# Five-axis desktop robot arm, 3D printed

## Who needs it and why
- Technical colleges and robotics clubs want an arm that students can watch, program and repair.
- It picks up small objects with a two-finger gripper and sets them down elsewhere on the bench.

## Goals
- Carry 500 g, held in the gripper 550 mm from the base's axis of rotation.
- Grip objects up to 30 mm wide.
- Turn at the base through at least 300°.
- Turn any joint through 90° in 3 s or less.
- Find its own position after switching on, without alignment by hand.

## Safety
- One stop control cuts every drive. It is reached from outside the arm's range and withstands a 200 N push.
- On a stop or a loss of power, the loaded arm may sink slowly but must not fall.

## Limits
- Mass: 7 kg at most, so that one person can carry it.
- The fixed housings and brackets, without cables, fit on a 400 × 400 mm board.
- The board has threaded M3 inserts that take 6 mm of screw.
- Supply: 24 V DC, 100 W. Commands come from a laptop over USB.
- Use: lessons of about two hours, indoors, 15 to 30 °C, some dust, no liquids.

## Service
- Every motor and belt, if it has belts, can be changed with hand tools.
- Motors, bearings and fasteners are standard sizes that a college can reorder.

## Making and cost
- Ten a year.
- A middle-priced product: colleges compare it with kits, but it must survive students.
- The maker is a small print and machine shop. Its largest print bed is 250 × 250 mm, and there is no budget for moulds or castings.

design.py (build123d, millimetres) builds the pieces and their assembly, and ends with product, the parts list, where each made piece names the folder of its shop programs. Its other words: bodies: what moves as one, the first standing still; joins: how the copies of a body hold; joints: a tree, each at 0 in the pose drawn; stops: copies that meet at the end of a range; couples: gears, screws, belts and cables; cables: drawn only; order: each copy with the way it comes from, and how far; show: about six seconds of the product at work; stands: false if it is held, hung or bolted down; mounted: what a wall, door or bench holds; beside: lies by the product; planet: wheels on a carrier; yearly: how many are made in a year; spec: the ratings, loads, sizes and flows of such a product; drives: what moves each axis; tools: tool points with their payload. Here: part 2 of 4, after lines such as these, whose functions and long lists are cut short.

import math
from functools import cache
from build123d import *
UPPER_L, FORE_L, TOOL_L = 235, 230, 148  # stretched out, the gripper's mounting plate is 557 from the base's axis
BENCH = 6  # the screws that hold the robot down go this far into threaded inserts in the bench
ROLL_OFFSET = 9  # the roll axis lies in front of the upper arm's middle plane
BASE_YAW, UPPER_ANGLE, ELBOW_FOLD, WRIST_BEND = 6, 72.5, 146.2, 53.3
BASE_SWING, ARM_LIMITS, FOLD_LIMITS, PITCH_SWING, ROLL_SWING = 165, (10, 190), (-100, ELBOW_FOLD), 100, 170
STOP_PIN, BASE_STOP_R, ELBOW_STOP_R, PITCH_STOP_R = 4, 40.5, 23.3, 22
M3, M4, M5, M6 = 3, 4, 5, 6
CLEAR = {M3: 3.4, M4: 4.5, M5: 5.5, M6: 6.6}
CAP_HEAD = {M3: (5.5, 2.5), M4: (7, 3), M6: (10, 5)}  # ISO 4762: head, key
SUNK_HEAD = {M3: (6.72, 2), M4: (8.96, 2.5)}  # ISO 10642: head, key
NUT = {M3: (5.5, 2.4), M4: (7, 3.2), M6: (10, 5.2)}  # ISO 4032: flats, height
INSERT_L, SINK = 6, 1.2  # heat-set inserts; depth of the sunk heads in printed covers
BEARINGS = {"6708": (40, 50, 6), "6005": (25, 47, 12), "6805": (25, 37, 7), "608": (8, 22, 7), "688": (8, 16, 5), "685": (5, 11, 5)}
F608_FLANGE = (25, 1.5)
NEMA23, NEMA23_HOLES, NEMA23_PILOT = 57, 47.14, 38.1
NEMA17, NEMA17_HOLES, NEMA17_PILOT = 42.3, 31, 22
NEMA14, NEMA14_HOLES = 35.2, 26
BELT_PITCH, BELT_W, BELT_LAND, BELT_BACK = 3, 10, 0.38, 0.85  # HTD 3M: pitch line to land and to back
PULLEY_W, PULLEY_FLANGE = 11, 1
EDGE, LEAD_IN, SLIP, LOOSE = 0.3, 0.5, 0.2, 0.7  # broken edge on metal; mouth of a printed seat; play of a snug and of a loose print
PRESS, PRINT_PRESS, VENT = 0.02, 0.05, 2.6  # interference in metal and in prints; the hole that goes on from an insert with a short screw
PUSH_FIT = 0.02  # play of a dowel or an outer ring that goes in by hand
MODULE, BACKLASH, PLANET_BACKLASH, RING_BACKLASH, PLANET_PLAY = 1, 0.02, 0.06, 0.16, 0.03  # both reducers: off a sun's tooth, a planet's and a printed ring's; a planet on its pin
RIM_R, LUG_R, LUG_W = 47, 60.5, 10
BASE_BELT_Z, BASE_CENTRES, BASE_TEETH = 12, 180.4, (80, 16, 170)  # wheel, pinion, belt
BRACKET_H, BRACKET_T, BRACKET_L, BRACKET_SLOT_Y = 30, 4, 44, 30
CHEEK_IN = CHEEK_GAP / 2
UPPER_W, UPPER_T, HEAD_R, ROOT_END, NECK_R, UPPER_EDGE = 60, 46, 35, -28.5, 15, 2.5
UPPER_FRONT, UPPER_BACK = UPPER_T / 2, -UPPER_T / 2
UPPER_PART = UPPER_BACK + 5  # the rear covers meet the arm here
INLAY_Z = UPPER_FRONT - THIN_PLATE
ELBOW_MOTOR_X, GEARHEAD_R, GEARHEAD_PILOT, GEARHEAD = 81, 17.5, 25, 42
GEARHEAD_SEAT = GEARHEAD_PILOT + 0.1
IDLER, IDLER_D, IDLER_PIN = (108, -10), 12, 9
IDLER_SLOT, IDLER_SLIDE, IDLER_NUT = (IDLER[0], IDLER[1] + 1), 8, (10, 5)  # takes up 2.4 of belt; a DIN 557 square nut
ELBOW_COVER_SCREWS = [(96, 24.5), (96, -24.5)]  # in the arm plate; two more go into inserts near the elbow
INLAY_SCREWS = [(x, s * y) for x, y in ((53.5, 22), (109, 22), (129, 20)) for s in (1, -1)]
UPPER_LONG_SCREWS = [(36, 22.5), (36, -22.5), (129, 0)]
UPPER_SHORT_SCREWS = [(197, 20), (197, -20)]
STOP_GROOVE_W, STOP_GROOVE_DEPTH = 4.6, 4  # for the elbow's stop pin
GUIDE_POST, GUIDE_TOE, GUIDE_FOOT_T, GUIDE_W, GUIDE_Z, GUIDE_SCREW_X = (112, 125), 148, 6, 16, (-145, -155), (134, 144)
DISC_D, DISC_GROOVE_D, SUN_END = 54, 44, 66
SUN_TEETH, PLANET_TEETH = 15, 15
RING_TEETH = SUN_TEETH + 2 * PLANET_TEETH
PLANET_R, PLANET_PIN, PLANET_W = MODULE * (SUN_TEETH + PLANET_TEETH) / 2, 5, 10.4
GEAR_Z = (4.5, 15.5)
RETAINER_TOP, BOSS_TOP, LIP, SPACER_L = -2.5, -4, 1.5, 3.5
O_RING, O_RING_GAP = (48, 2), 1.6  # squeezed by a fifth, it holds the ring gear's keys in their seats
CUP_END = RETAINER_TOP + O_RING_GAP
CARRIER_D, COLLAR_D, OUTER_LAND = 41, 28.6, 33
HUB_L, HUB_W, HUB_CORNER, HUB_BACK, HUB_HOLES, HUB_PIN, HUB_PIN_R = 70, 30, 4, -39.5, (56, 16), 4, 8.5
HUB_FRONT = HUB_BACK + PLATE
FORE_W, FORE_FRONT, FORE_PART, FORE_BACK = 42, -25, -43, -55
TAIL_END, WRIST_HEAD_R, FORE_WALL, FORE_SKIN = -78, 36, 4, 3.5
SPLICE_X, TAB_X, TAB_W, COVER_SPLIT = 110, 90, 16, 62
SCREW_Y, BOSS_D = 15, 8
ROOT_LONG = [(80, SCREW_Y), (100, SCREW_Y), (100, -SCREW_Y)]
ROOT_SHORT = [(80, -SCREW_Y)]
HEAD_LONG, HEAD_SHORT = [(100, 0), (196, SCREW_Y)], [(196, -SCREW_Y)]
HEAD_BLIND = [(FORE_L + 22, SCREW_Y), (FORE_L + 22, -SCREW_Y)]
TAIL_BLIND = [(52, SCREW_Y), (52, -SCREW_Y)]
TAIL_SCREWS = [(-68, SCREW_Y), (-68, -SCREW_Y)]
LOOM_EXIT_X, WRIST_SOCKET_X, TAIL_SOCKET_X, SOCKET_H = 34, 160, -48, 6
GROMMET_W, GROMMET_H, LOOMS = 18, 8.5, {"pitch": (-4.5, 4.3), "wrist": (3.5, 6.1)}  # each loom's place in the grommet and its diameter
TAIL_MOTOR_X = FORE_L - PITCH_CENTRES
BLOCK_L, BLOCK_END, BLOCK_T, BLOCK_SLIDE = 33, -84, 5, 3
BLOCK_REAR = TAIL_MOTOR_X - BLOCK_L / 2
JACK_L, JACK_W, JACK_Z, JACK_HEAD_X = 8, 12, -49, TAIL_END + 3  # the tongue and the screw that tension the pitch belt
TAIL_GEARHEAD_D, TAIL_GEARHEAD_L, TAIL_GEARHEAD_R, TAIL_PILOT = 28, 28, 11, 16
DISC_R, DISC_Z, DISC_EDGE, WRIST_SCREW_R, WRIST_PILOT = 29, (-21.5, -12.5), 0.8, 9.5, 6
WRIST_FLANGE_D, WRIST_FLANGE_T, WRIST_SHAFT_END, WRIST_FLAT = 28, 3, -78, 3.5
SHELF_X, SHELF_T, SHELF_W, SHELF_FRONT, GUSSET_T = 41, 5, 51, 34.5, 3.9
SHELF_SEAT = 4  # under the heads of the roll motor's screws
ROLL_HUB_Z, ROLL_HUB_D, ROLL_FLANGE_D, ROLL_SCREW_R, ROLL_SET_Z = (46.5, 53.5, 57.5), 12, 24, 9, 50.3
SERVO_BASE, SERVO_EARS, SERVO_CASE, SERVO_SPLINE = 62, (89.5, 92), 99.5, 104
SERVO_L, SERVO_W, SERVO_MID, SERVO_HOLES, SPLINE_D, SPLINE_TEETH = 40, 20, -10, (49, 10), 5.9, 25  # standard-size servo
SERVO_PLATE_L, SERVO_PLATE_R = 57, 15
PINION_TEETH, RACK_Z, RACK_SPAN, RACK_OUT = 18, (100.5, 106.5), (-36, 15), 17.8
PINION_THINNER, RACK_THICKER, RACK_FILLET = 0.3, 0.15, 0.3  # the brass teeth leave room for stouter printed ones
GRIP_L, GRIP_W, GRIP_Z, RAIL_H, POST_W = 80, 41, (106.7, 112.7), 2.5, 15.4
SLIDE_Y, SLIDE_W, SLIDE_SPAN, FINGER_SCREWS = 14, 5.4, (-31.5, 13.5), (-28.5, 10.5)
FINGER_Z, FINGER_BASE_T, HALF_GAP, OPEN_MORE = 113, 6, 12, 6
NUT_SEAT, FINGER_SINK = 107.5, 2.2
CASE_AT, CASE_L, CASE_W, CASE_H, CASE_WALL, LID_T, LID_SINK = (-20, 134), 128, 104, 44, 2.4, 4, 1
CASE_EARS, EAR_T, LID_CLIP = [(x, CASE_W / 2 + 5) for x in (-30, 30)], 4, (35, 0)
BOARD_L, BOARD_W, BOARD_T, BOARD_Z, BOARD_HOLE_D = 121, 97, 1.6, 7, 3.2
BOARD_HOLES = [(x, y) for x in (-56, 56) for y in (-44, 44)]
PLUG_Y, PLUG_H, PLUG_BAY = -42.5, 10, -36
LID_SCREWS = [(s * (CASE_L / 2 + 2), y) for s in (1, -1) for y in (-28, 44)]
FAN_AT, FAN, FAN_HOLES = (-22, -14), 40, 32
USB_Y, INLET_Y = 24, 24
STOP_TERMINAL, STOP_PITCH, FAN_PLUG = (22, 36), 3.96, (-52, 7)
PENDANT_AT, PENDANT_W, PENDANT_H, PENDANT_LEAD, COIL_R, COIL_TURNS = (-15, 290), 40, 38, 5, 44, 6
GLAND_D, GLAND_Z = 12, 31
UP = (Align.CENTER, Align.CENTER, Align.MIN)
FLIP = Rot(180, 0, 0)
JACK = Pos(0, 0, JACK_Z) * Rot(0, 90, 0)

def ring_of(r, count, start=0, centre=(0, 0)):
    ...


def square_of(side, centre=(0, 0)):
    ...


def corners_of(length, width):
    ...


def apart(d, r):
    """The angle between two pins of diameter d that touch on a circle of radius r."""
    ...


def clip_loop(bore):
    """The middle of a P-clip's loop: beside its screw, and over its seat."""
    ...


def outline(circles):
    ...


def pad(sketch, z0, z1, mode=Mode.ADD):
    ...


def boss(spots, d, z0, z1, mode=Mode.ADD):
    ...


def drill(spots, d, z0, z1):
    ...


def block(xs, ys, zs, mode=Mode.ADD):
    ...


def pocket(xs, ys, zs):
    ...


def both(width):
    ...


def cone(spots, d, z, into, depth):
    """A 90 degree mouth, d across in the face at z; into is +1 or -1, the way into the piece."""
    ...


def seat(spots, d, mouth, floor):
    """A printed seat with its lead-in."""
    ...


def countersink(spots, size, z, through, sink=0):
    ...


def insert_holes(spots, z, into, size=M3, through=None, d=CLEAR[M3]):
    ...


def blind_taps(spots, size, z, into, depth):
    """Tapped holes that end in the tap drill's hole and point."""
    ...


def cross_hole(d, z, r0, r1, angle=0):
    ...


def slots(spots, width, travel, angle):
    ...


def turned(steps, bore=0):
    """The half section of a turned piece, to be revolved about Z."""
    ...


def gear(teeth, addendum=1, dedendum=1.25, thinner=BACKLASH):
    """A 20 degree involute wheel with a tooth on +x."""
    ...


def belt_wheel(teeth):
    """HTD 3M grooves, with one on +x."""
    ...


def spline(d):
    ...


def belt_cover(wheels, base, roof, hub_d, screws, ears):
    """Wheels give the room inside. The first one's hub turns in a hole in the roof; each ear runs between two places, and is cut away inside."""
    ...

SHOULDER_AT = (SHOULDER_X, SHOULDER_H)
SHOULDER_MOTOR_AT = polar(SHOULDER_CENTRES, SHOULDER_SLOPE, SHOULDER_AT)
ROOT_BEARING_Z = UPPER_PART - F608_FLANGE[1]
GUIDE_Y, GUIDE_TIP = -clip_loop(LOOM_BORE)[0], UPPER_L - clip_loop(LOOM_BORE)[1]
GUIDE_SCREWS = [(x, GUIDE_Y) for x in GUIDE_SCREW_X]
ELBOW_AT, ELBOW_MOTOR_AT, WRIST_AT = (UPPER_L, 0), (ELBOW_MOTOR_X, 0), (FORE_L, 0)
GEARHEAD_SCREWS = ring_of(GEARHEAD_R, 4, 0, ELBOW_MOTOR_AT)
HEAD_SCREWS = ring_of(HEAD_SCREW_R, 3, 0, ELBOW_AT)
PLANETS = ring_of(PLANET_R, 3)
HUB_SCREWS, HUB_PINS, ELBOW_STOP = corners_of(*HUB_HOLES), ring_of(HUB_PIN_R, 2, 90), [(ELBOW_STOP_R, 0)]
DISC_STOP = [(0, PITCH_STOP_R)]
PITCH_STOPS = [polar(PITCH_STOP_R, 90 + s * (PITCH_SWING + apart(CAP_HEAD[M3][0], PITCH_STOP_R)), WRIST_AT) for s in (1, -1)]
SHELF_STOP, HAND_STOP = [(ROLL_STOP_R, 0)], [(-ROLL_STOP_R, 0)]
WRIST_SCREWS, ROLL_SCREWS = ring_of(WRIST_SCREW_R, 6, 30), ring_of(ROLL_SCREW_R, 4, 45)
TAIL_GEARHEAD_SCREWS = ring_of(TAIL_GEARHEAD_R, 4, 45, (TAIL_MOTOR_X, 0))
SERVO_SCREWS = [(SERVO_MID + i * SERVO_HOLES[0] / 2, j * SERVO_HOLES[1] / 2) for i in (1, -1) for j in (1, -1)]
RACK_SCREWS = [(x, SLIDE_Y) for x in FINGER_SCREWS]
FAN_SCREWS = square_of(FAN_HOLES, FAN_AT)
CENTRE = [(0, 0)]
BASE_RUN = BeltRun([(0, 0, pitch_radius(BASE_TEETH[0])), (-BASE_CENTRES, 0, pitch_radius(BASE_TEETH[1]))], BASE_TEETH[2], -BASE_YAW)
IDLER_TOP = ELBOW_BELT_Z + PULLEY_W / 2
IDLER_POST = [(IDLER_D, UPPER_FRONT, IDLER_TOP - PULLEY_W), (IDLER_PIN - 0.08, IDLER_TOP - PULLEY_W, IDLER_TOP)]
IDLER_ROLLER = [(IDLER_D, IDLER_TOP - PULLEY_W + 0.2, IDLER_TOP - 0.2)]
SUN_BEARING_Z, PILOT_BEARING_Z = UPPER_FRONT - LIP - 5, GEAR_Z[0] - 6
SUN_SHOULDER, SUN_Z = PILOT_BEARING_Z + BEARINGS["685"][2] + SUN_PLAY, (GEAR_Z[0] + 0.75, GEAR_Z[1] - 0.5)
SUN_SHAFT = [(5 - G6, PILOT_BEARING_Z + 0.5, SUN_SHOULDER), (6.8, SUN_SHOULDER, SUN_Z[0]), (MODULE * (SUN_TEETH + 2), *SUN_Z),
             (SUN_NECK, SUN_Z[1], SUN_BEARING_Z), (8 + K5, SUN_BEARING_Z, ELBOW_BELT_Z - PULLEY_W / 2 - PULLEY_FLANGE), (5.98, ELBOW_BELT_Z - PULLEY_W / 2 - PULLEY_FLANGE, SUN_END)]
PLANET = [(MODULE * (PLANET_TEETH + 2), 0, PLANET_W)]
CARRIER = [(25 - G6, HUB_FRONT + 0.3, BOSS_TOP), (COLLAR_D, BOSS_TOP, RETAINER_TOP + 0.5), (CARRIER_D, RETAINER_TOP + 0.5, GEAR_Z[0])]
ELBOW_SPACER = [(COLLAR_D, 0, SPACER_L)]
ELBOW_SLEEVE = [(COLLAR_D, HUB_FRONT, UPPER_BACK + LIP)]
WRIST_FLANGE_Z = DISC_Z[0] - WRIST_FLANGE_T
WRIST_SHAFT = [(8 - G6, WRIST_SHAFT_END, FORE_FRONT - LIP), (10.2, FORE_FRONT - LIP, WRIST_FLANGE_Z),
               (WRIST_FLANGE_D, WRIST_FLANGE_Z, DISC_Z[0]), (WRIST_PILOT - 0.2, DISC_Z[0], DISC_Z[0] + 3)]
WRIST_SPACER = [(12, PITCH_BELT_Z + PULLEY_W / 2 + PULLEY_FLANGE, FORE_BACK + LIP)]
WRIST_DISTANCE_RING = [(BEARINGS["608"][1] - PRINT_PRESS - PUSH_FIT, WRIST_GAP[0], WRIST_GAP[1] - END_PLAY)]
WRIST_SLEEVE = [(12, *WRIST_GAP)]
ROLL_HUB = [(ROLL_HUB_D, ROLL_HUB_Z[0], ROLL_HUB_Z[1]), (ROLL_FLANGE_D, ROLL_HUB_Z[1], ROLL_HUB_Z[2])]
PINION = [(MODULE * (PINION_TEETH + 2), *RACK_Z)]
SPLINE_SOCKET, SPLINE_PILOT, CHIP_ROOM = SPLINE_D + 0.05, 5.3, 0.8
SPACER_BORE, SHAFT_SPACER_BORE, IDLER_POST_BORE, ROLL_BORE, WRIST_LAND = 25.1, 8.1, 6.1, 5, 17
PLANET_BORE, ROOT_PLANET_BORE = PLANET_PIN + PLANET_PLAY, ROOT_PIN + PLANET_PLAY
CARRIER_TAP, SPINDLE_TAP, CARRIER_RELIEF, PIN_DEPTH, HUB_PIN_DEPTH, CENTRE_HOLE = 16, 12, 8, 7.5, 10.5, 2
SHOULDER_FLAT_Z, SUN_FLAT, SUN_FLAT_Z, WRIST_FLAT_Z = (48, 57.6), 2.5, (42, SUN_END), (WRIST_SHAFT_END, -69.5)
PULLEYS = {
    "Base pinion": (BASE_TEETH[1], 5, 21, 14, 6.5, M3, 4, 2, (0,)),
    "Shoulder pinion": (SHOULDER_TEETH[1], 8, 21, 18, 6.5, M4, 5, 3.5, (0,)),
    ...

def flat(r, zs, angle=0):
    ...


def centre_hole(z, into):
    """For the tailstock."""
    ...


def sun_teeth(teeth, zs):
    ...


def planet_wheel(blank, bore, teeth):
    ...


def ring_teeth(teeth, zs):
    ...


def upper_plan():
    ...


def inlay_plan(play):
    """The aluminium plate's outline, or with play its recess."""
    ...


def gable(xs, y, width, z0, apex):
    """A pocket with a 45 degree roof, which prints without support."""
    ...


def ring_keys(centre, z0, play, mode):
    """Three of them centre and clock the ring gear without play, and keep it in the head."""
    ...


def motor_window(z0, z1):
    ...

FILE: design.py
def make_arm_plate():
    with BuildPart() as part:
        pad(inlay_plan(0), INLAY_Z, UPPER_FRONT)
        drill([ELBOW_MOTOR_AT], GEARHEAD_SEAT, INLAY_Z, UPPER_FRONT)
        drill(GEARHEAD_SCREWS[:1], CLEAR[M4], INLAY_Z, UPPER_FRONT)
        countersink(GEARHEAD_SCREWS[1:], M4, UPPER_FRONT, INLAY_Z)
        drill(INLAY_SCREWS + ELBOW_COVER_SCREWS, M3, INLAY_Z, UPPER_FRONT)
        pad(slots([IDLER_SLOT], CLEAR[M6], IDLER_SLIDE, 90), INLAY_Z, UPPER_FRONT, Mode.SUBTRACT)
    return part.part


def upper_cover(xs):
    """A length of the upper arm's rear face, with its screw holes."""
    with BuildPart() as part:
        pad(upper_plan(), UPPER_BACK, UPPER_PART)
        chamfer(part.edges().group_by(Axis.Z)[0], 1.2)
        block(xs, both(3 * HEAD_R), (UPPER_BACK, UPPER_PART), Mode.INTERSECT)
        motor_window(UPPER_BACK, UPPER_PART)
        spots = INLAY_SCREWS + UPPER_LONG_SCREWS + UPPER_SHORT_SCREWS + HEAD_SCREWS
        countersink([(x, y) for x, y in spots if xs[0] < x < xs[1]], M3, UPPER_BACK, UPPER_PART, SINK)
    return part.part


def make_root_cover():
    """Shuts in the flange of the root's bearing."""
    with BuildPart() as part:
        add(upper_cover((ROOT_END - 1, ELBOW_MOTOR_X - 0.1)))
        drill(CENTRE, F608_FLANGE[0] + LOOSE, ROOT_BEARING_Z, UPPER_PART)
        drill(CENTRE, WRIST_LAND, UPPER_BACK, UPPER_PART)
    return part.part


def make_head_cover():
    """Its boss holds the elbow's two 6805 bearings; the ends of the groove in its back are the elbow's stops."""
    short = apart((STOP_GROOVE_W - STOP_PIN) / 2, ELBOW_STOP_R)
    first, last = FOLD_LIMITS[0] + short, FOLD_LIMITS[1] - short
    with BuildPart() as part:
        add(upper_cover((ELBOW_MOTOR_X + 0.1, UPPER_L + HEAD_R + 1)))
        boss([ELBOW_AT], DISC_D - 0.05, UPPER_PART, BOSS_TOP)
        chamfer(part.edges().group_by(Axis.Z)[-1], LEAD_IN)
        seat([ELBOW_AT], BEARINGS["6805"][1] - PRINT_PRESS, BOSS_TOP, UPPER_BACK + LIP)
        drill([ELBOW_AT], OUTER_LAND, UPPER_BACK, BOSS_TOP)
        with BuildSketch(Plane.XY.offset(UPPER_BACK)):
            with BuildLine(mode=Mode.PRIVATE):
                arc = CenterArc(ELBOW_AT, ELBOW_STOP_R, first, last - first)
            SlotArc(arc, STOP_GROOVE_W)
        extrude(amount=STOP_GROOVE_DEPTH, mode=Mode.SUBTRACT)
        insert_holes(GUIDE_SCREWS, UPPER_BACK, 1)
    return part.part


def make_loom_guide():
    """Its post stands outside the tail's sweep, and its beam passes behind the tail motor."""
    (x0, x1), (inner, outer), foot = GUIDE_POST, GUIDE_Z, UPPER_BACK - GUIDE_FOOT_T
    with BuildPart() as part:
        with BuildSketch(Plane.XZ.offset(-GUIDE_Y)) as profile:
            Polygon((x0, outer), (GUIDE_TIP, outer), (GUIDE_TIP, inner), (x1, inner), (x1, foot), (GUIDE_TOE, foot), (GUIDE_TOE, UPPER_BACK), (x0, UPPER_BACK), align=None)
            fillet(profile.vertices().group_by(Axis.X)[1], 4)
        extrude(amount=GUIDE_W / 2, both=True)
        drill(GUIDE_SCREWS, CLEAR[M3], foot, UPPER_BACK)
        drill(GUIDE_SCREWS, 7, outer, inner)  # for the driver
        insert_holes([(sum(GUIDE_POST) / 2, GUIDE_Y)], outer, 1)
        with Locations(Pos(GUIDE_TIP, GUIDE_Y, sum(GUIDE_Z) / 2) * Rot(0, 90, 0)):
            insert_holes(CENTRE, 0, -1)
    return part.part


def make_elbow_belt_cover():
    """Leaves the idler room to slide, and passes the front plate by 2 when the arm is down."""
    wheels = [(*ELBOW_AT, PULLEYS["Elbow pulley"][2] / 2 + 2), (*ELBOW_MOTOR_AT, PULLEYS["Elbow pinion"][2] / 2 + 1), (*IDLER, IDLER_D / 2 + 3.5)]
    screws = ELBOW_COVER_SCREWS + UPPER_SHORT_SCREWS
    return belt_cover(wheels, UPPER_FRONT, IDLER_TOP + 5.5, PULLEYS["Elbow pulley"][3], screws, (ELBOW_COVER_SCREWS, UPPER_SHORT_SCREWS))


def make_idler_post():
    with BuildPart() as part:
        revolve(turned(IDLER_POST, IDLER_POST_BORE), Axis.Z)
    return part.part


def make_idler_roller():
    with BuildPart() as part:
        revolve(turned(IDLER_ROLLER, IDLER_PIN), Axis.Z)
    return part.part


# ================================================================ elbow reducer
def make_ring_gear():
    """The black disc: a cup with 45 inner teeth, and the seat of the sun's 688 bearing."""
    with BuildPart() as part:
        boss(CENTRE, DISC_D - 0.05, CUP_END, UPPER_FRONT)
        chamfer(part.edges().group_by(Axis.Z)[-1], 0.8)
        ring_keys((0, 0), CUP_END, 0, Mode.ADD)
        with BuildSketch(Plane.XZ):
            r = DISC_GROOVE_D / 2
            Polygon((r - 1.2, UPPER_FRONT), (r, UPPER_FRONT - 1.3), (r + 1.2, UPPER_FRONT), align=None)
        revolve(axis=Axis.Z, mode=Mode.SUBTRACT)
        ring_teeth(RING_TEETH, (CUP_END, GEAR_Z[1]))
        drill(CENTRE, MODULE * RING_TEETH + 3, CUP_END, GEAR_Z[0])
        seat(CENTRE, BEARINGS["688"][1] - PRINT_PRESS, GEAR_Z[1], UPPER_FRONT - LIP)
        drill(CENTRE, 12.5, GEAR_Z[1], UPPER_FRONT)
    return part.part


def make_sun_shaft():
    with BuildPart() as part:
        revolve(turned(SUN_SHAFT), Axis.Z)
        sun_teeth(SUN_TEETH, SUN_Z)
        centre_hole(SUN_END, -1)
        flat(SUN_FLAT, SUN_FLAT_Z)
    return part.part


def make_planet():
    return planet_wheel(PLANET, PLANET_BORE, PLANET_TEETH)


def make_carrier():
    """Carries the planets' pins and the sun's 685 bearing; two dowels in its end drive the forearm's hub."""
    low = CARRIER[0][1]
    with BuildPart() as part:
        revolve(turned(CARRIER), Axis.Z)
        drill(HUB_PINS, HUB_PIN - PRESS, low, low + HUB_PIN_DEPTH)
        drill(CENTRE, BEARINGS["685"][1] - PRESS / 2, PILOT_BEARING_Z, GEAR_Z[0])
        cone(CENTRE, BEARINGS["685"][1] + 2 * EDGE, GEAR_Z[0], -1, EDGE)
        drill(CENTRE, CARRIER_RELIEF, PILOT_BEARING_Z - 2, GEAR_Z[0])
        drill(PLANETS, PLANET_PIN - PRESS, GEAR_Z[0] - PIN_DEPTH, GEAR_Z[0])
        blind_taps(CENTRE, M6, low, 1, CARRIER_TAP)
    return part.part


def plain_ring(outside, inside, height):
    with BuildPart() as part:
        boss(CENTRE, outside, 0, height)
        drill(CENTRE, inside, 0, height)
        chamfer(part.edges().filter_by(GeomType.CIRCLE), EDGE)
    return part.part


def make_bearing_retainer():
    """Its rim centres the O-ring."""
    with BuildPart() as part:
        add(plain_ring(DISC_D - LOOSE, OUTER_LAND, RETAINER_TOP - BOSS_TOP))
        boss(CENTRE, O_RING[0] - LOOSE, RETAINER_TOP - BOSS_TOP, CUP_END - BOSS_TOP - 0.4)
        drill(CENTRE, CARRIER_D + 2, RETAINER_TOP - BOSS_TOP, CUP_END - BOSS_TOP)
    return part.part


def make_elbow_distance_ring():
    return plain_ring(BEARINGS["6805"][1] - 2 * SLIP, OUTER_LAND, SPACER_L)


def make_elbow_spacer():
    with BuildPart() as part:
        revolve(turned(ELBOW_SPACER, SPACER_BORE), Axis.Z)
    return part.part


def make_elbow_sleeve():
    with BuildPart() as part:
        revolve(turned(ELBOW_SLEEVE, SPACER_BORE), Axis.Z)
    return part.part


def hub_plan(play):
    with BuildSketch() as plan:
        RectangleRounded(HUB_L + play, HUB_W + play, HUB_CORNER + play / 2)
    return plan.sketch


def make_elbow_hub():
    """Let into the forearm. The centre screw clamps it, the sleeve and both inner rings to the carrier, metal on metal."""
    with BuildPart() as part:
        pad(hub_plan(0), HUB_BACK, HUB_FRONT)
        drill(CENTRE, CLEAR[M6], HUB_BACK, HUB_FRONT)
        drill(HUB_PINS, HUB_PIN + PUSH_FIT, HUB_BACK, HUB_FRONT)
        drill(ELBOW_STOP, STOP_PIN - PRESS, HUB_BACK, HUB_FRONT)
        countersink(HUB_SCREWS, M4, HUB_BACK, HUB_FRONT)
    return part.part


# ================================================================ forearm
@cache
def fore_plan():
    side, corner, hollow, shoulder = FORE_W / 2, 4, 18, 16
    half = [(TAIL_END + corner, side - corner, corner), (FORE_L - 56, side + hollow, -hollow), (FORE_L - 25, WRIST_HEAD_R - shoulder, shoulder)]
    return outline([(x, -y, r) for x, y, r in half] + [(*WRIST_AT, WRIST_HEAD_R)] + half[::-1])


def beyond_splice(play):
    """The wrist half's side of the splice, with its tab."""
    with BuildSketch() as sketch:
        with Locations((SPLICE_X - play, 0)):
            Rectangle(FORE_L, 3 * WRIST_HEAD_R, align=(Align.MIN, Align.CENTER))
        with Locations((TAB_X - play, 0)):
            Rectangle(SPLICE_X, TAB_W + 2 * play, align=(Align.MIN, Align.CENTER))
    return sketch.sketch


def fore_layer(face):
    """The forearm's outline from its parting to the front or the back face."""
    with BuildPart() as part:
        pad(fore_plan(), FORE_PART, face)
        chamfer(part.edges().group_by(Axis.Z)[-1 if face > FORE_PART else 0], 0.8)
    return part.part


def hollow(xs, face, screws=()):
    """A room that is open to the parting, with bosses left round the screws."""
    with BuildSketch() as room:
        with Locations((sum(xs) / 2, 0)):
            RectangleRounded(xs[1] - xs[0], FORE_W - 2 * FORE_WALL, 3)
        for x, y in screws:
            with Locations((x, y)):
                Circle(BOSS_D / 2, mode=Mode.SUBTRACT)
            if y:
                with Locations((x, y + math.copysign(BOSS_D / 2, y))):
                    Rectangle(BOSS_D, BOSS_D, mode=Mode.SUBTRACT)
    pad(room.sketch, FORE_PART, face - math.copysign(FORE_SKIN, face - FORE_PART), Mode.SUBTRACT)


def wrist_seat(face):
    """For a 608 bearing, behind a lip."""
    seat([WRIST_AT], BEARINGS["608"][1] - PRINT_PRESS, FORE_PART, face - math.copysign(LIP, face - FORE_PART))
    drill([WRIST_AT], WRIST_LAND, FORE_PART, face)
    with BuildSketch() as rooms:
        with Locations((FORE_L - 6, 23.5), (FORE_L - 6, -23.5)):
            SlotOverall(36, 15)
    pad(rooms.sketch, FORE_PART, face - math.copysign(FORE_SKIN, face - FORE_PART), Mode.SUBTRACT)


def make_forearm_root():
    with BuildPart() as part:
        add(fore_layer(FORE_FRONT))
        pad(beyond_splice(SLIP), FORE_PART, FORE_FRONT, Mode.SUBTRACT)
        hollow((-61, -HUB_L / 2 - 3), FORE_FRONT)
        hollow((HUB_L / 2 + 3, 72), FORE_FRONT, TAIL_BLIND)
        pad(hub_plan(SLIP), FORE_PART, HUB_FRONT, Mode.SUBTRACT)
        pad(hub_plan(2 * LOOSE), FORE_PART, HUB_BACK - 1, Mode.SUBTRACT)  # leads the hub in
        seat(CENTRE, COLLAR_D + SLIP, FORE_FRONT, HUB_FRONT)
        seat(ELBOW_STOP, STOP_PIN + SLIP, HUB_FRONT, FORE_FRONT)
        insert_holes(HUB_SCREWS, HUB_FRONT, 1, M4)
        insert_holes(ROOT_LONG + TAIL_SCREWS, FORE_PART, 1, through=FORE_FRONT)
        insert_holes(ROOT_SHORT, FORE_PART, 1, through=FORE_FRONT - 2 * FORE_SKIN)
        drill(ROOT_SHORT, VENT, FORE_PART, FORE_FRONT)
        insert_holes(TAIL_BLIND, FORE_PART, 1, through=FORE_FRONT - 2 * FORE_SKIN)
        cone(TAIL_SCREWS, 5.6, FORE_FRONT, -1, 1.1)
    return part.part


def make_forearm_head():
    with BuildPart() as part:
        add(fore_layer(FORE_FRONT))
        pad(beyond_splice(0), FORE_PART, FORE_FRONT, Mode.INTERSECT)
        hollow((116, 146), FORE_FRONT)
        hollow((149, 188), FORE_FRONT)
        wrist_seat(FORE_FRONT)
        insert_holes(PITCH_STOPS, FORE_FRONT, -1)
        insert_holes(HEAD_LONG, FORE_PART, 1, through=FORE_FRONT)
        insert_holes(HEAD_SHORT + HEAD_BLIND, FORE_PART, 1, through=FORE_FRONT - 2 * FORE_SKIN)
        drill(HEAD_SHORT, VENT, FORE_PART, FORE_FRONT)
    return part.part


def socket_width(ways):
    return 2.5 * ways + 2


def make_tail_cover():
    with BuildPart() as part:
        add(fore_layer(FORE_BACK))
        split(bisect_by=Plane.YZ.offset(COVER_SPLIT - 0.1), keep=Keep.BOTTOM)
        hollow((TAIL_SCREWS[0][0] - BOSS_D / 2 + 0.5, COVER_SPLIT + 5), FORE_BACK, TAIL_SCREWS + TAIL_BLIND)
        drill(CENTRE, 7, FORE_PART, FORE_BACK)  # for the clamp screw's key
        pocket([BLOCK_REAR - JACK_L / 2 + x for x in both(JACK_L + BLOCK_SLIDE + 2 * SLIP)], both(JACK_W + LOOSE), (FORE_BACK, FORE_PART))
        with Locations(JACK):
            drill(CENTRE, CLEAR[M3], TAIL_END, BLOCK_REAR)
            drill(CENTRE, 6.2, TAIL_END, JACK_HEAD_X)
        pocket([LOOM_EXIT_X + x for x in both(GROMMET_W)], (0, FORE_W), (FORE_PART, FORE_PART - GROMMET_H))
        pocket([TAIL_SOCKET_X + x for x in both(socket_width(4) + SLIP)], (0, FORE_W), (FORE_PART, FORE_PART - SOCKET_H))
        drill(TAIL_SCREWS, CLEAR[M3], FORE_BACK, FORE_PART)
        countersink(TAIL_BLIND, M3, FORE_BACK, FORE_PART, SINK)
    return part.part


def make_splice_cover():
    """Spans the splice, and holds the rear wrist bearing."""
    with BuildPart() as part:
        add(fore_layer(FORE_BACK))
        split(bisect_by=Plane.YZ.offset(COVER_SPLIT + 0.1))
        hollow((COVER_SPLIT - 5, 188), FORE_BACK, ROOT_LONG + ROOT_SHORT + HEAD_LONG[:1])
        wrist_seat(FORE_BACK)
        pocket([WRIST_SOCKET_X + x for x in both(socket_width(7) + SLIP)], (0, FORE_W), (FORE_PART, FORE_PART - SOCKET_H))
        countersink(ROOT_LONG + ROOT_SHORT + HEAD_LONG + HEAD_SHORT + HEAD_BLIND, M3, FORE_BACK, FORE_PART, SINK)
    return part.part


def teardrop(d, angle):
    """A lying hole with its point toward the top of the print."""
    with BuildSketch() as sketch:
        Circle(d / 2)
        Rectangle(d / 2, d / 2, rotation=angle - 45, align=(Align.MIN, Align.MIN))
    return sketch.sketch


def make_tail_block():
    """Bridges the pitch pinion. A screw in the tail's end draws it back by its tongue, and two in the slots of its toe lock it."""
    xs, toe = (BLOCK_REAR, BLOCK_REAR + BLOCK_L), FORE_BACK - BLOCK_T
    with BuildPart() as part:
        block(xs, both(FORE_W), (FORE_BACK, BLOCK_END))
        pocket(xs, both(FORE_W - 2 * BLOCK_T), (toe, BLOCK_END + BLOCK_T))
        block((TAIL_END + 4, xs[0]), both(FORE_W - 3), (FORE_BACK, toe))
        pocket(xs, both(28), (FORE_BACK, toe))
        pad(slots(TAIL_SCREWS, CLEAR[M3], BLOCK_SLIDE, 0), FORE_BACK, toe, Mode.SUBTRACT)
        block((BLOCK_REAR - JACK_L, BLOCK_REAR), both(JACK_W), (FORE_BACK, FORE_PART - 1))
        with Locations(JACK):
            insert_holes(CENTRE, BLOCK_REAR, -1, through=BLOCK_REAR - JACK_L)
        for d, depth in ((TAIL_PILOT + SLIP, 2.3), (10, BLOCK_T)):
            pad(teardrop(d, 180).moved(Pos(TAIL_MOTOR_X, 0)), BLOCK_END, BLOCK_END + depth, Mode.SUBTRACT)
        countersink(TAIL_GEARHEAD_SCREWS, M3, BLOCK_END + BLOCK_T, BLOCK_END)
    return part.part


# ================================================================ wrist
def make_wrist_shaft():
    with BuildPart() as part:
        revolve(turned(WRIST_SHAFT), Axis.Z)
        centre_hole(WRIST_SHAFT_END, 1)
        flat(WRIST_FLAT, WRIST_FLAT_Z)
        countersink(WRIST_SCREWS, M3, WRIST_FLANGE_Z, DISC_Z[0])
    return part.part


def make_wrist_spacer():
    with BuildPart() as part:
        revolve(turned(WRIST_SPACER, SHAFT_SPACER_BORE), Axis.Z)
    return part.part


def make_wrist_sleeve():
    with BuildPart() as part:
        revolve(turned(WRIST_SLEEVE, SHAFT_SPACER_BORE), Axis.Z)
    return part.part


def make_wrist_distance_ring():
    """Lies across the parting, and lines up the seats of the two 608 bearings."""
    with BuildPart() as part:
        revolve(turned(WRIST_DISTANCE_RING, WRIST_LAND), Axis.Z)
    return part.part


def make_wrist_bracket():
    (back, front), end = DISC_Z, SHELF_X + SHELF_T
    with BuildPart() as part:
        pad(outline([(0, 0, DISC_R), (24, -SHELF_W / 2 - 12, -12), (end, -SHELF_W / 2, 0), (end, SHELF_W / 2, 0), (24, SHELF_W / 2 + 12, -12)]), back, front)
        chamfer(part.edges().group_by(Axis.Z)[-1], DISC_EDGE)
        with BuildSketch(Plane.XZ) as side:
            Polygon((24, front), (24, front - DISC_EDGE), (end, front - DISC_EDGE), (end, SHELF_FRONT), (SHELF_X - 5, SHELF_FRONT), align=None)
            fillet(side.vertices().group_by(Axis.Y)[-1], 2)
        extrude(amount=SHELF_W / 2, both=True)
        pocket((0, SHELF_X), both(SHELF_W - 2 * GUSSET_T), (front, SHELF_FRONT))
        with BuildSketch(Plane((SHELF_X, 0, ROLL_OFFSET), x_dir=(0, 1, 0), z_dir=(1, 0, 0))):
            add(teardrop(NEMA17_PILOT + 2 * SLIP, 90))
            with Locations(*square_of(NEMA17_HOLES)):
                Circle(CLEAR[M3] / 2)
        extrude(amount=SHELF_T, mode=Mode.SUBTRACT)
        with Locations(Pos(SHELF_X, 0, ROLL_OFFSET) * Rot(0, 90, 0)):
            drill(square_of(NEMA17_HOLES), 6.2, SHELF_SEAT, SHELF_T)
        with Locations(Plane((SHELF_X, 0, ROLL_OFFSET), x_dir=(0, 1, 0), z_dir=(1, 0, 0))):
            drill(SHELF_STOP, M3 + 1, 0, SHELF_T)
        insert_holes(DISC_STOP, back, 1)
        seat(CENTRE, WRIST_PILOT, back, front)
        insert_holes(WRIST_SCREWS, back, 1, through=front, d=VENT)
    return part.part


# ================================================================ hand
def make_roll_hub():
    with BuildPart() as part:
        revolve(turned(ROLL_HUB, ROLL_BORE), Axis.Z)
        drill(ROLL_SCREWS, M3, *ROLL_HUB_Z[1:])
        cross_hole(M3, ROLL_SET_Z, 0, ROLL_HUB_D, 90)
    return part.part


def make_servo_plate():
    with BuildPart() as part:
        with BuildSketch(Plane.XY.offset(ROLL_HUB_Z[2])):
            with Locations((SERVO_MID, 0)):
                RectangleRounded(SERVO_PLATE_L, SERVO_W + 1, 2)
            Circle(SERVO_PLATE_R)
        extrude(amount=SERVO_BASE - ROLL_HUB_Z[2])
        seat(CENTRE, ROLL_BORE + 2 * SLIP, ROLL_HUB_Z[2], SERVO_BASE)
        drill(SERVO_SCREWS, CLEAR[M3], ROLL_HUB_Z[2], SERVO_BASE)
        drill(HAND_STOP, M3 + 1, ROLL_HUB_Z[2], SERVO_BASE)
        countersink(ROLL_SCREWS, M3, SERVO_BASE, ROLL_HUB_Z[2], 0.3)
    return part.part


def make_gripper_body():
    """Open, the fingers stop at the ends of the two slots; shut, on each other."""
    top, bottom = GRIP_Z
    slot = (SLIDE_SPAN[0] - OPEN_MORE, SLIDE_SPAN[1] + HALF_GAP + 0.5)
    with BuildPart() as part:
        with BuildSketch(Plane.XY.offset(top - RAIL_H)):
            RectangleRounded(GRIP_L, GRIP_W, 2)
        extrude(amount=bottom - top + RAIL_H)
        chamfer(part.edges().group_by(Axis.Z)[-1], 0.8)
        pocket(both(GRIP_L), both(2 * RACK_OUT + 0.6), (top - RAIL_H, top))
        for side in (1, -1):
            pocket([side * x for x in slot], [side * SLIDE_Y + y for y in both(SLIDE_W + 0.5)], GRIP_Z)
            block((SERVO_MID + side * (SERVO_L / 2 + 0.6), SERVO_MID + side * SERVO_PLATE_L / 2), both(POST_W), (SERVO_EARS[1], top))
        drill(SERVO_SCREWS, 3.2, SERVO_EARS[1], bottom)
        with BuildSketch(Plane.XY.offset(NUT_SEAT)):
            with Locations(*SERVO_SCREWS):
                RegularPolygon(NUT[M3][0] / 2 + 0.1, 6, major_radius=False)
        extrude(amount=bottom - NUT_SEAT, mode=Mode.SUBTRACT)
        drill(CENTRE, 7.5, top, bottom)
    return part.part


def make_pinion():
    with BuildPart() as part:
        revolve(turned(PINION, CLEAR[M3]), Axis.Z)
        pad(gear(PINION_TEETH, 1.1, thinner=PINION_THINNER), *RACK_Z, Mode.INTERSECT)
        drill(CENTRE, SPLINE_PILOT, RACK_Z[0], SERVO_SPLINE + CHIP_ROOM)
        cone(CENTRE, SPLINE_SOCKET + EDGE, RACK_Z[0], 1, 0.6)
        pad(spline(SPLINE_SOCKET), RACK_Z[0], SERVO_SPLINE, Mode.SUBTRACT)
    return part.part

def make_rack():
    """Its tongue runs in the body's slot and carries the finger."""
    line, step, lean = MODULE * PINION_TEETH / 2, math.pi * MODULE, math.tan(math.radians(20))
    tip, root, half = line - MODULE, line + 1.25 * MODULE, (step / 2 + RACK_THICKER) / 2
    middles = [k * step for k in range(math.ceil((RACK_SPAN[0] + 1.3) / step), math.floor((RACK_SPAN[1] - 1.3) / step) + 1)]
    teeth = [(x + side * (half + (y - line) * lean), y) for x in middles for side, y in ((-1, root), (-1, tip), (1, tip), (1, root))]
    with BuildPart() as part:
        with BuildSketch(Plane.XY.offset(RACK_Z[0])) as profile:
            Polygon((RACK_SPAN[0], root), *teeth, (RACK_SPAN[1], root), (RACK_SPAN[1], RACK_OUT), (RACK_SPAN[0], RACK_OUT), align=None)
            fillet(profile.vertices().group_by(Axis.Y)[1].sort_by(Axis.X)[2:-2], RACK_FILLET)
        extrude(amount=RACK_Z[1] - RACK_Z[0])
        block(SLIDE_SPAN, [SLIDE_Y + y for y in both(SLIDE_W)], (RACK_Z[1], FINGER_Z))
        drill(RACK_SCREWS, 3.2, RACK_Z[0], FINGER_Z)
        drill(RACK_SCREWS, M3 + 1, RACK_Z[0], RACK_Z[0] + 4.5)
    return part.part


def make_finger():
    root, under = FINGER_Z, FINGER_Z + FINGER_BASE_T
    with BuildPart() as part:
        with BuildSketch(Plane.XY.offset(root)):
            with Locations(*RACK_SCREWS):
                Circle(5.5)
            with Locations((sum(FINGER_SCREWS) / 2, SLIDE_Y - 0.5)):
                Rectangle(FINGER_SCREWS[1] - FINGER_SCREWS[0], 10)
            heel = FINGER_SCREWS[0] - 5.5
            Polygon((-HALF_GAP, -7), (-HALF_GAP, SLIDE_Y), (heel, SLIDE_Y), (heel, SLIDE_Y - 5.5), (-HALF_GAP - 11, -7), align=None)
        extrude(amount=FINGER_BASE_T)
        for z, thick, wide, corner in ((under, 11, 14, 1), (TOOL_L - 2, 5.5, 9, 1), (TOOL_L, 3.5, 6, 1)):
            with BuildSketch(Plane.XY.offset(z)):
                with Locations((-HALF_GAP - thick / 2, 0)):
                    RectangleRounded(thick, wide, corner)
        loft(ruled=True)
        countersink(RACK_SCREWS, M3, under, root, FINGER_SINK)
    return part.part


# ================================================================ controller
def case_plan():
    with BuildSketch() as plan:
        RectangleRounded(CASE_L, CASE_W, 4)
        with Locations(*LID_SCREWS):
            Circle(BOSS_D / 2 + 0.3)
    return plan.sketch


def make_controller_case():
    top = BOARD_Z + BOARD_T
    with BuildPart() as part:
        pad(case_plan(), 0, CASE_H)
        pad(slots([(x, y - 3) for x, y in CASE_EARS], LUG_W, 6, 90), 0, EAR_T)
        drill(CASE_EARS, CLEAR[M3], 0, EAR_T)
        with BuildSketch(Plane.XY.offset(CASE_WALL)):
            RectangleRounded(CASE_L - 2 * CASE_WALL, CASE_W - 2 * CASE_WALL, 1.6)
        extrude(amount=CASE_H, mode=Mode.SUBTRACT)
        pocket(both(CASE_L - 12), (-CASE_W, PLUG_BAY), (top + 3, CASE_H))
        boss(BOARD_HOLES, BOSS_D, CASE_WALL, BOARD_Z)
        boss([(-30, PLUG_BAY), (12, PLUG_BAY), (0, 12)], 4, CASE_WALL, BOARD_Z)
        drill(BOARD_HOLES, M3 + 1, BOARD_Z, 1.5)
        insert_holes(LID_SCREWS, CASE_H, -1)
        gable((-CASE_L, 0), USB_Y, 19, top, top + 25)
        gable((0, CASE_L), INLET_Y, 11, top, top + 17)
        for x in (*range(-48, -15, 8), *range(16, 49, 8)):
            pocket((x - 1.5, x + 1.5), (CASE_W / 2 - 3, CASE_W), (top + 6, CASE_H - 8))
        cross_hole(GLAND_D + 0.3, GLAND_Z, CASE_W / 2 - 3, CASE_W, 90)
    return part.part


def make_controller_lid():
    """Leaves the row of motor plugs open."""
    with BuildPart() as part:
        pad(case_plan(), CASE_H, CASE_H + LID_T)
        pocket(both(2 * CASE_L), (-CASE_W, PLUG_BAY), (CASE_H, CASE_H + LID_T))
        countersink(LID_SCREWS + FAN_SCREWS, M3, CASE_H + LID_T, CASE_H, LID_SINK)
        drill([LID_CLIP], M3 + 1, CASE_H, CASE_H + LID_T)
        with BuildSketch(Plane.XY.offset(CASE_H)):
            for y in range(-15, 16, 5):
                with Locations((FAN_AT[0], FAN_AT[1] + y)):
                    SlotOverall(2 * math.sqrt(18 ** 2 - y ** 2), 3)
        extrude(amount=LID_T, mode=Mode.SUBTRACT)
    return part.part


def make_driver_board():
    with BuildPart() as part:
        Box(BOARD_L, BOARD_W, BOARD_T, align=UP)
        drill(BOARD_HOLES, BOARD_HOLE_D, 0, BOARD_T)
        drill([(STOP_TERMINAL[0] + x, STOP_TERMINAL[1]) for x in both(STOP_PITCH)], 1.7, 0, BOARD_T)  # for the pins of the JST VH socket
    return part.part


# ================================================================ bought parts
def hex_key(af, z, depth):
    with BuildSketch() as socket:
        RegularPolygon(af / 2, 6, major_radius=False)
    pad(socket.sketch, z - depth, z, Mode.SUBTRACT)


@cache
def cap_screw(d, length):
    head, key = CAP_HEAD[d]
    with BuildPart() as part:
        boss(CENTRE, head, 0, d)
        boss(CENTRE, d, -length, 0)
        chamfer(part.edges().filter_by(GeomType.CIRCLE).group_by(Axis.Z)[-1] + part.edges().filter_by(GeomType.CIRCLE).group_by(Axis.Z)[0], d / 10)
        hex_key(key, d, 0.55 * d)
    return part.part


@cache
def sunk_screw(d, length):
    head, key = SUNK_HEAD[d]
    with BuildPart() as part:
        with BuildSketch(Plane.XZ):
            Polygon((0, 0), (0, -length), (0.4 * d, -length), (d / 2, 0.1 * d - length), (d / 2, (d - head) / 2), (head / 2, 0), align=None)
        revolve(axis=Axis.Z)
        hex_key(key, 0, 0.44 * d)
    return part.part


@cache
def set_screw(d, length):
    with BuildPart() as part:
        boss(CENTRE, d, -length, 0)
        chamfer(part.edges().group_by(Axis.Z)[0], 0.12 * d)
        hex_key(d / 2, 0, 0.39 * length)
    return part.part


def hexagon(af, height):
    with BuildPart() as part:
        with BuildSketch():
            RegularPolygon(af / 2, 6, major_radius=False)
        extrude(amount=height)
        with BuildSketch(Plane.XZ):
            Polygon((0, 0), (af / 2, 0), (0.6 * af, 0.06 * af), (0.6 * af, height - 0.06 * af), (af / 2, height), (0, height), align=None)
        revolve(axis=Axis.Z, mode=Mode.INTERSECT)
    return part.part


@cache
def nut(d):
    with BuildPart() as part:
        add(hexagon(*NUT[d]))
        drill(CENTRE, d, 0, NUT[d][1])
    return part.part


def lock_nut():
    with BuildPart() as part:
        add(nut(M3))
        with Locations((0, 0, NUT[M3][1])):
            Cone(2.6, 2.2, 1.6, align=UP)
        drill(CENTRE, M3, 0, 4)
    return part.part


def square_nut():
    with BuildPart() as part:
        Box(IDLER_NUT[0], *IDLER_NUT, align=UP)
        drill(CENTRE, M6, 0, IDLER_NUT[1])
    return part.part


def hex_bolt(d, length):
    with BuildPart() as part:
        add(hexagon(NUT[d][0], 4))
        boss(CENTRE, d, -length, 0)
    return part.part


@cache
def tube(outside, inside, z0, z1):
    with BuildPart() as part:
        boss(CENTRE, outside, z0, z1)
        drill(CENTRE, inside, z0, z1)
    return part.part


def insert(d=M3, length=INSERT_L):
    return tube(d + 1, d, -length, 0)


def washer():
    return tube(7, 3.2, 0, 0.5)


@cache
def dowel(d, length):
    with BuildPart() as part:
        boss(CENTRE, d, 0, length)
        chamfer(part.edges().filter_by(GeomType.CIRCLE), d / 10)
    return part.part


@cache
def inner_ring(name):
    bore, outside, width = BEARINGS[name]
    with BuildPart() as part:
        add(tube(bore + 0.32 * (outside - bore), bore, 0, width))
        chamfer(part.edges().filter_by(GeomType.CIRCLE).group_by(SortBy.RADIUS)[0], EDGE)
    return part.part


@cache
def outer_ring(name):
    bore, outside, width = BEARINGS[name]
    with BuildPart() as part:
        boss(CENTRE, outside, 0, width)
        chamfer(part.edges().filter_by(GeomType.CIRCLE), EDGE)
        drill(CENTRE, bore + 0.32 * (outside - bore) + 0.3, 0, width)
    return part.part


def flanged_outer_ring():
    with BuildPart() as part:
        add(outer_ring("608"))
        add(tube(F608_FLANGE[0], BEARINGS["608"][1] - 1, 0, F608_FLANGE[1]))
    return part.part


def o_ring():
    with BuildPart() as part:
        Torus(sum(O_RING) / 2, O_RING[1] / 2)
    return part.part


def set_screw_z(name):
    _, _, flange, _, hub_l, *_ = PULLEYS[name]
    return PULLEY_W / 2 + PULLEY_FLANGE * bool(flange) + hub_l / 2


def pulley(name):
    """Its origin is the middle of the belt, its hub points to +z."""
    teeth, bore, flange, hub_d, hub_l, screw, _, _, angles = PULLEYS[name]
    with BuildPart() as part:
        pad(belt_wheel(teeth), *both(PULLEY_W))
        if flange:
            for side in (1, -1):
                boss(CENTRE, flange, side * PULLEY_W / 2, side * (PULLEY_W / 2 + PULLEY_FLANGE))
            with BuildSketch(mode=Mode.PRIVATE) as crimp:
                Circle(flange / 2 - 3.5)
                Circle(flange / 2 - 4, mode=Mode.SUBTRACT)
            pad(crimp.sketch, -PULLEY_W / 2 - PULLEY_FLANGE, -PULLEY_W / 2 - PULLEY_FLANGE / 2, Mode.SUBTRACT)
        boss(CENTRE, hub_d, set_screw_z(name) - hub_l / 2, set_screw_z(name) + hub_l / 2)
        chamfer(part.edges().group_by(Axis.Z)[-1], LEAD_IN)
        drill(CENTRE, bore, -PULLEY_W, 2 * PULLEY_W)
        cone(CENTRE, bore + 2 * EDGE, -PULLEY_W / 2 - PULLEY_FLANGE * bool(flange), 1, EDGE)
        for angle in angles:
            cross_hole(screw, set_screw_z(name), 0, hub_d, angle)
    return part.part


def pulley_screws(place, name):
    *_, screw, length, flat_r, angles = PULLEYS[name]
    return [place * Rot(0, 0, a) * Pos(flat_r + length, 0, set_screw_z(name)) * Rot(0, 90, 0) * set_screw(screw, length) for a in angles]


def belt(run):
    with BuildPart() as part:
        with BuildSketch(mode=Mode.PRIVATE) as teeth:
            with BuildLine():
                for k in range(run.teeth):
                    s = run.first + k * run.step
                    ThreePointArc(run.point(s - 0.85, 0.02 - BELT_LAND), run.point(s, -BELT_LAND - 1.15), run.point(s + 0.85, 0.02 - BELT_LAND))
                    Line(run.point(s + 0.85, 0.02 - BELT_LAND), run.point(s + run.step - 0.85, 0.02 - BELT_LAND))
            make_face()
        pad(outline([(x, y, r + BELT_BACK) for x, y, r in run.wheels]), *both(BELT_W))
        pad(teeth.sketch, *both(BELT_W), Mode.SUBTRACT)
    return part.part


def motor_section(size, corner):
    with BuildSketch() as sketch:
        Rectangle(size, size)
        chamfer(sketch.vertices(), corner)
    return sketch.sketch


def cross_recess(spots, z):
    with Locations(*[Pos(x, y, z) * Rot(0, 0, angle) for x, y in spots for angle in (45, 135)]):
        Box(3, 0.7, 1.2, align=UP, mode=Mode.SUBTRACT)


def motor_caps(size, face, length, cap, holes):
    """Both end caps of a small stepper, and the four screws that tie them."""
    pad(motor_section(size, 2.5), face - cap, face)
    pad(motor_section(size, 2.5), face - length, face - length + cap)
    chamfer(edges().group_by(Axis.Z)[0], 0.7)
    drill(square_of(holes + 2), 6.4, face - length, face - length + 2)
    boss(square_of(holes + 2), 5, face - length + 0.3, face - length + 2)
    cross_recess(square_of(holes + 2), face - length + 0.3)
    boss(square_of(holes + 3), 2.6, face - length + cap, face - cap)
    drill(CENTRE, 8, face - length, face - length + 2)


def motor_stack(size, face, length, cap):
    """The laminations between the caps."""
    with BuildPart() as part:
        pad(motor_section(size - 0.3, 0.25 * size), face - length + cap, face - cap)
        drill(CENTRE, 0.62 * size, face - length, face)
    return part.part


def nema17(length, cap):
    with BuildPart() as part:
        motor_caps(NEMA17, 0, length, cap, NEMA17_HOLES)
        boss(CENTRE, NEMA17_PILOT, 0, 2)
        drill(CENTRE, 5.1, -length, 2)
        drill(square_of(NEMA17_HOLES), M3, -5, 0)
    return part.part


def rotor(d, back, tip, drum_d, drum, flat_from=3):
    """A motor's shaft, with its flat on +x, and the drum inside."""
    with BuildPart() as part:
        boss(CENTRE, d, back, tip)
        chamfer(part.edges().group_by(Axis.Z)[-1], EDGE)
        boss(CENTRE, drum_d, *drum)
        flat(d / 2 - 0.5, (flat_from, tip))
    return part.part


def nema23(length):
    notch = 10
    with BuildPart() as part:
        with BuildSketch() as section:
            Rectangle(NEMA23, NEMA23 - 2 * notch)
            Rectangle(NEMA23 - 2 * notch, NEMA23)
            fillet(section.vertices().filter_by(lambda v: max(abs(v.X), abs(v.Y)) < NEMA23 / 2 - 1), 4)
            fillet(section.vertices().filter_by(lambda v: max(abs(v.X), abs(v.Y)) > NEMA23 / 2 - 0.1), 2)
            with Locations(*corners_of(NEMA23 - 9, NEMA23 - 2 * notch), *corners_of(NEMA23 - 2 * notch, NEMA23 - 9)):
                Circle(0.8, mode=Mode.SUBTRACT)
        extrude(amount=-length)
        with BuildSketch():
            RectangleRounded(NEMA23, NEMA23, 4)
        extrude(amount=-5)
        for z in (-12, 19 - length):
            with BuildSketch(mode=Mode.PRIVATE) as seam:
                Rectangle(NEMA23 + 1, NEMA23 + 1)
                Rectangle(NEMA23 - 0.8, NEMA23 - 0.8, mode=Mode.SUBTRACT)
            pad(seam.sketch, z, z + 0.6, Mode.SUBTRACT)
        boss(CENTRE, NEMA23_PILOT, 0, 1.6)
        drill(square_of(NEMA23_HOLES), 5, -5, 0)
        with BuildSketch(Plane.XZ.offset(-NEMA23 / 2)):
            with Locations((0, 10 - length)):
                RectangleRounded(20, 16, 2)
        extrude(amount=-10)
        chamfer(part.edges().group_by(Axis.Y)[-1], 1)
        with Locations(Pos(0, NEMA23 / 2 + 10, 10 - length) * Rot(90, 0, 0)):
            screws = [(-7.5, 0), (7.5, 0)]
            drill(screws, 5.4, 0, 4)
            boss(screws, 4.4, 2, 4)
            cross_recess(screws, 2)
        drill(CENTRE, 8.1, 8 - length, 2)
        drill(CENTRE, 38, 18 - length, -12)
    return part.part


def geared_nema17():
    """Gearhead flange: four M4 on a 35 circle, pilot 25."""
    with BuildPart() as part:
        pad(motor_section(GEARHEAD, 4), -8, 0)
        boss(CENTRE, GEARHEAD - 0.5, -27, -8)
        pad(motor_section(GEARHEAD, 4), -34, -27)
        motor_caps(NEMA17, -34, 38, 9, NEMA17_HOLES)
        boss(CENTRE, GEARHEAD_PILOT, 0, 2)
        drill(ring_of(GEARHEAD_R, 4), M4, -9, 0)
        drill(CENTRE, 8.1, -20, 2)
        drill(CENTRE, 29, -22, -10)
    return part.part


def geared_nema14():
    """Gearhead flange: four M3 on a 22 circle, pilot 16."""
    with BuildPart() as part:
        boss(CENTRE, TAIL_GEARHEAD_D, -TAIL_GEARHEAD_L, 0)
        motor_caps(NEMA14, -TAIL_GEARHEAD_L, 28, 8, NEMA14_HOLES)
        drill(square_of(NEMA14_HOLES), 5.6, -TAIL_GEARHEAD_L - 2, -TAIL_GEARHEAD_L)
        boss(square_of(NEMA14_HOLES), 3, -TAIL_GEARHEAD_L - 2, -TAIL_GEARHEAD_L - 0.3)
        boss(CENTRE, TAIL_PILOT, 0, 2)
        drill(ring_of(TAIL_GEARHEAD_R, 4, 45), M3, -7, 0)
        drill(CENTRE, 6.1, -18, 2)
        drill(CENTRE, 19, -20, -10)
    return part.part


def servo():
    with BuildPart() as part:
        with BuildSketch(Plane.XY.offset(SERVO_BASE)):
            with Locations((SERVO_MID, 0)):
                RectangleRounded(SERVO_L, SERVO_W, 1.5)
        extrude(amount=SERVO_CASE - SERVO_BASE)
        for z in (SERVO_BASE + 9, SERVO_EARS[0] - 2):
            with BuildSketch(mode=Mode.PRIVATE) as seam:
                with Locations((SERVO_MID, 0)):
                    Rectangle(SERVO_L + 1, SERVO_W + 1)
                    RectangleRounded(SERVO_L - 0.6, SERVO_W - 0.6, 1.2, mode=Mode.SUBTRACT)
            pad(seam.sketch, z, z + 0.4, Mode.SUBTRACT)
        with BuildSketch(Plane.XY.offset(SERVO_EARS[0])):
            with Locations((SERVO_MID, 0)):
                RectangleRounded(55, SERVO_W - 1, 2)
        extrude(amount=SERVO_EARS[1] - SERVO_EARS[0])
        drill(SERVO_SCREWS, 4.2, *SERVO_EARS)
        drill(CENTRE, SPLINE_D + 0.2, SERVO_CASE - 10, SERVO_CASE)
        drill(CENTRE, 15, SERVO_CASE - 8, SERVO_CASE - 4)
    return part.part


def servo_output():
    with BuildPart() as part:
        boss(CENTRE, SPLINE_D + 0.1, SERVO_CASE - 9.8, SERVO_CASE + 0.5)
        boss(CENTRE, 14.5, SERVO_CASE - 7.9, SERVO_CASE - 4.1)
        pad(spline(SPLINE_D), SERVO_CASE + 0.5, SERVO_SPLINE)
        drill(CENTRE, M3, SERVO_SPLINE - 7, SERVO_SPLINE)
    return part.part


def wall_socket(ways):
    """A keyed plug in its socket, whose waist sits in a notch of the wall; x runs along the wall, the plug is on +y."""
    with BuildPart() as part:
        block(both(socket_width(ways)), both(FORE_WALL + 0.2), (0, -SOCKET_H))
        block(both(socket_width(ways) + 3), (-FORE_WALL / 2 - 4, -FORE_WALL / 2 - 0.1), (0, -SOCKET_H))
        block(both(socket_width(ways) + 3), (FORE_WALL / 2 + 0.1, FORE_WALL / 2 + 2), (0, -SOCKET_H))
        block(both(socket_width(ways)), (FORE_WALL / 2 + 2, FORE_WALL / 2 + 5), (-1, 1 - SOCKET_H))
    return part.part


def grommet():
    """Slides into a notch of the wall, and grips both looms."""
    with BuildPart() as part:
        block(both(GROMMET_W), both(FORE_WALL), (0, -GROMMET_H))
        for side in (1, -1):
            block(both(GROMMET_W + 3), (side * FORE_WALL / 2, side * (FORE_WALL / 2 + 1.5)), (0, -GROMMET_H))
        with Locations(Pos(0, 0, -GROMMET_H / 2) * Rot(90, 0, 0)):
            for x, d in LOOMS.values():
                drill([(x, 0)], d, -FORE_WALL, FORE_WALL)
    return part.part


@cache
def board_socket(ways, pitch=2.5):
    """A JST XH or VH header with its plug."""
    with BuildPart() as part:
        block(both(pitch * ways + 2.4), both(5.8), (0, 7))
        block(both(pitch * ways + 1), both(4), (7, PLUG_H))
    return part.part


def stop_pendant():
    """Its lead comes in through the sleeve on +x."""
    with BuildPart() as part:
        with BuildSketch():
            RectangleRounded(PENDANT_W, PENDANT_W, 6)
        extrude(amount=PENDANT_H)
        fillet(part.edges().group_by(Axis.Z)[-1], 2)
        with Locations(Pos(PENDANT_W / 2, 0, PENDANT_LEAD * COIL_TURNS) * Rot(0, 90, 0)):
            boss(CENTRE, 2 * PENDANT_LEAD, 0, 5)
            drill(CENTRE, PENDANT_LEAD, -5, 5)
    return part.part


def stop_button():
    with BuildPart() as part:
        boss(CENTRE, 22, 0, 6)
        boss(CENTRE, 14, 6, 10)
        boss(CENTRE, 30, 10, 18)
        fillet(part.edges().group_by(Axis.Z)[-1], 5)
    return part.part


def gland():
    with BuildPart() as part:
        add(hexagon(15, 3.5))
        boss(CENTRE, GLAND_D, -8, 5.5)
        boss(CENTRE, 16.8, 5.5, 16)
        with Locations((0, 0, 16)):
            Cone(8.4, GLAND_D / 2, 6, align=UP)
        drill(CENTRE, 6.5, -8, 22)
    return part.part


def gland_nut():
    with BuildPart() as part:
        add(hexagon(18, 6))
        drill(CENTRE, GLAND_D, 0, 6)
    return part.part


def fan():
    with BuildPart() as part:
        with BuildSketch():
            RectangleRounded(FAN, FAN, 3)
            Circle(FAN / 2 - 1, mode=Mode.SUBTRACT)
            Circle(10)
            with PolarLocations(13.5, 7):
                Rectangle(13, 2, rotation=25)
        extrude(amount=-10)
        drill(square_of(FAN_HOLES), CLEAR[M3], -10, 0)
    return part.part


def cable_clip(bore):
    """A P-clip: its loop lies along x, beside the screw."""
    side, r = clip_loop(bore)
    with BuildPart() as part:
        with BuildSketch(Plane.YZ):
            with Locations((side, r)):
                Circle(r)
                Circle(bore / 2, mode=Mode.SUBTRACT)
            with Locations((-4, 0)):
                Rectangle(side + 4, 1, align=(Align.MIN, Align.MIN))
        extrude(amount=4, both=True)
        drill(CENTRE, CLEAR[M3], 0, 1)
    return part.part


# ================================================================ frames of the links
WORLD = Pos(0, 0, BENCH)
BASE = WORLD * Rot(0, 0, BASE_YAW)
TURRET = WORLD * Location(Plane.XZ)
UPPER = TURRET * Pos(*SHOULDER_AT) * Rot(0, 0, UPPER_ANGLE)
ELBOW = UPPER * Pos(*ELBOW_AT)
FORE = ELBOW * Rot(0, 0, ELBOW_FOLD)
WRIST = FORE * Pos(*WRIST_AT) * Rot(0, 0, WRIST_BEND)
HAND = WRIST * Location(Plane((0, 0, ROLL_OFFSET), x_dir=(0, 1, 0), z_dir=(1, 0, 0)))
OTHER_SIDE = HAND * Rot(0, 0, 180)
CASE = WORLD * Pos(*CASE_AT)

BRACKET = BASE * Pos(-BASE_CENTRES, 0)
BASE_MOTOR = BRACKET * Pos(0, 0, BRACKET_H) * FLIP
BASE_PINION = BRACKET * Pos(0, 0, BASE_BELT_Z) * Rot(0, 0, BASE_RUN.pinion_turn(0))
SHOULDER_MOTOR = TURRET * Pos(*SHOULDER_MOTOR_AT, CHEEK_IN)
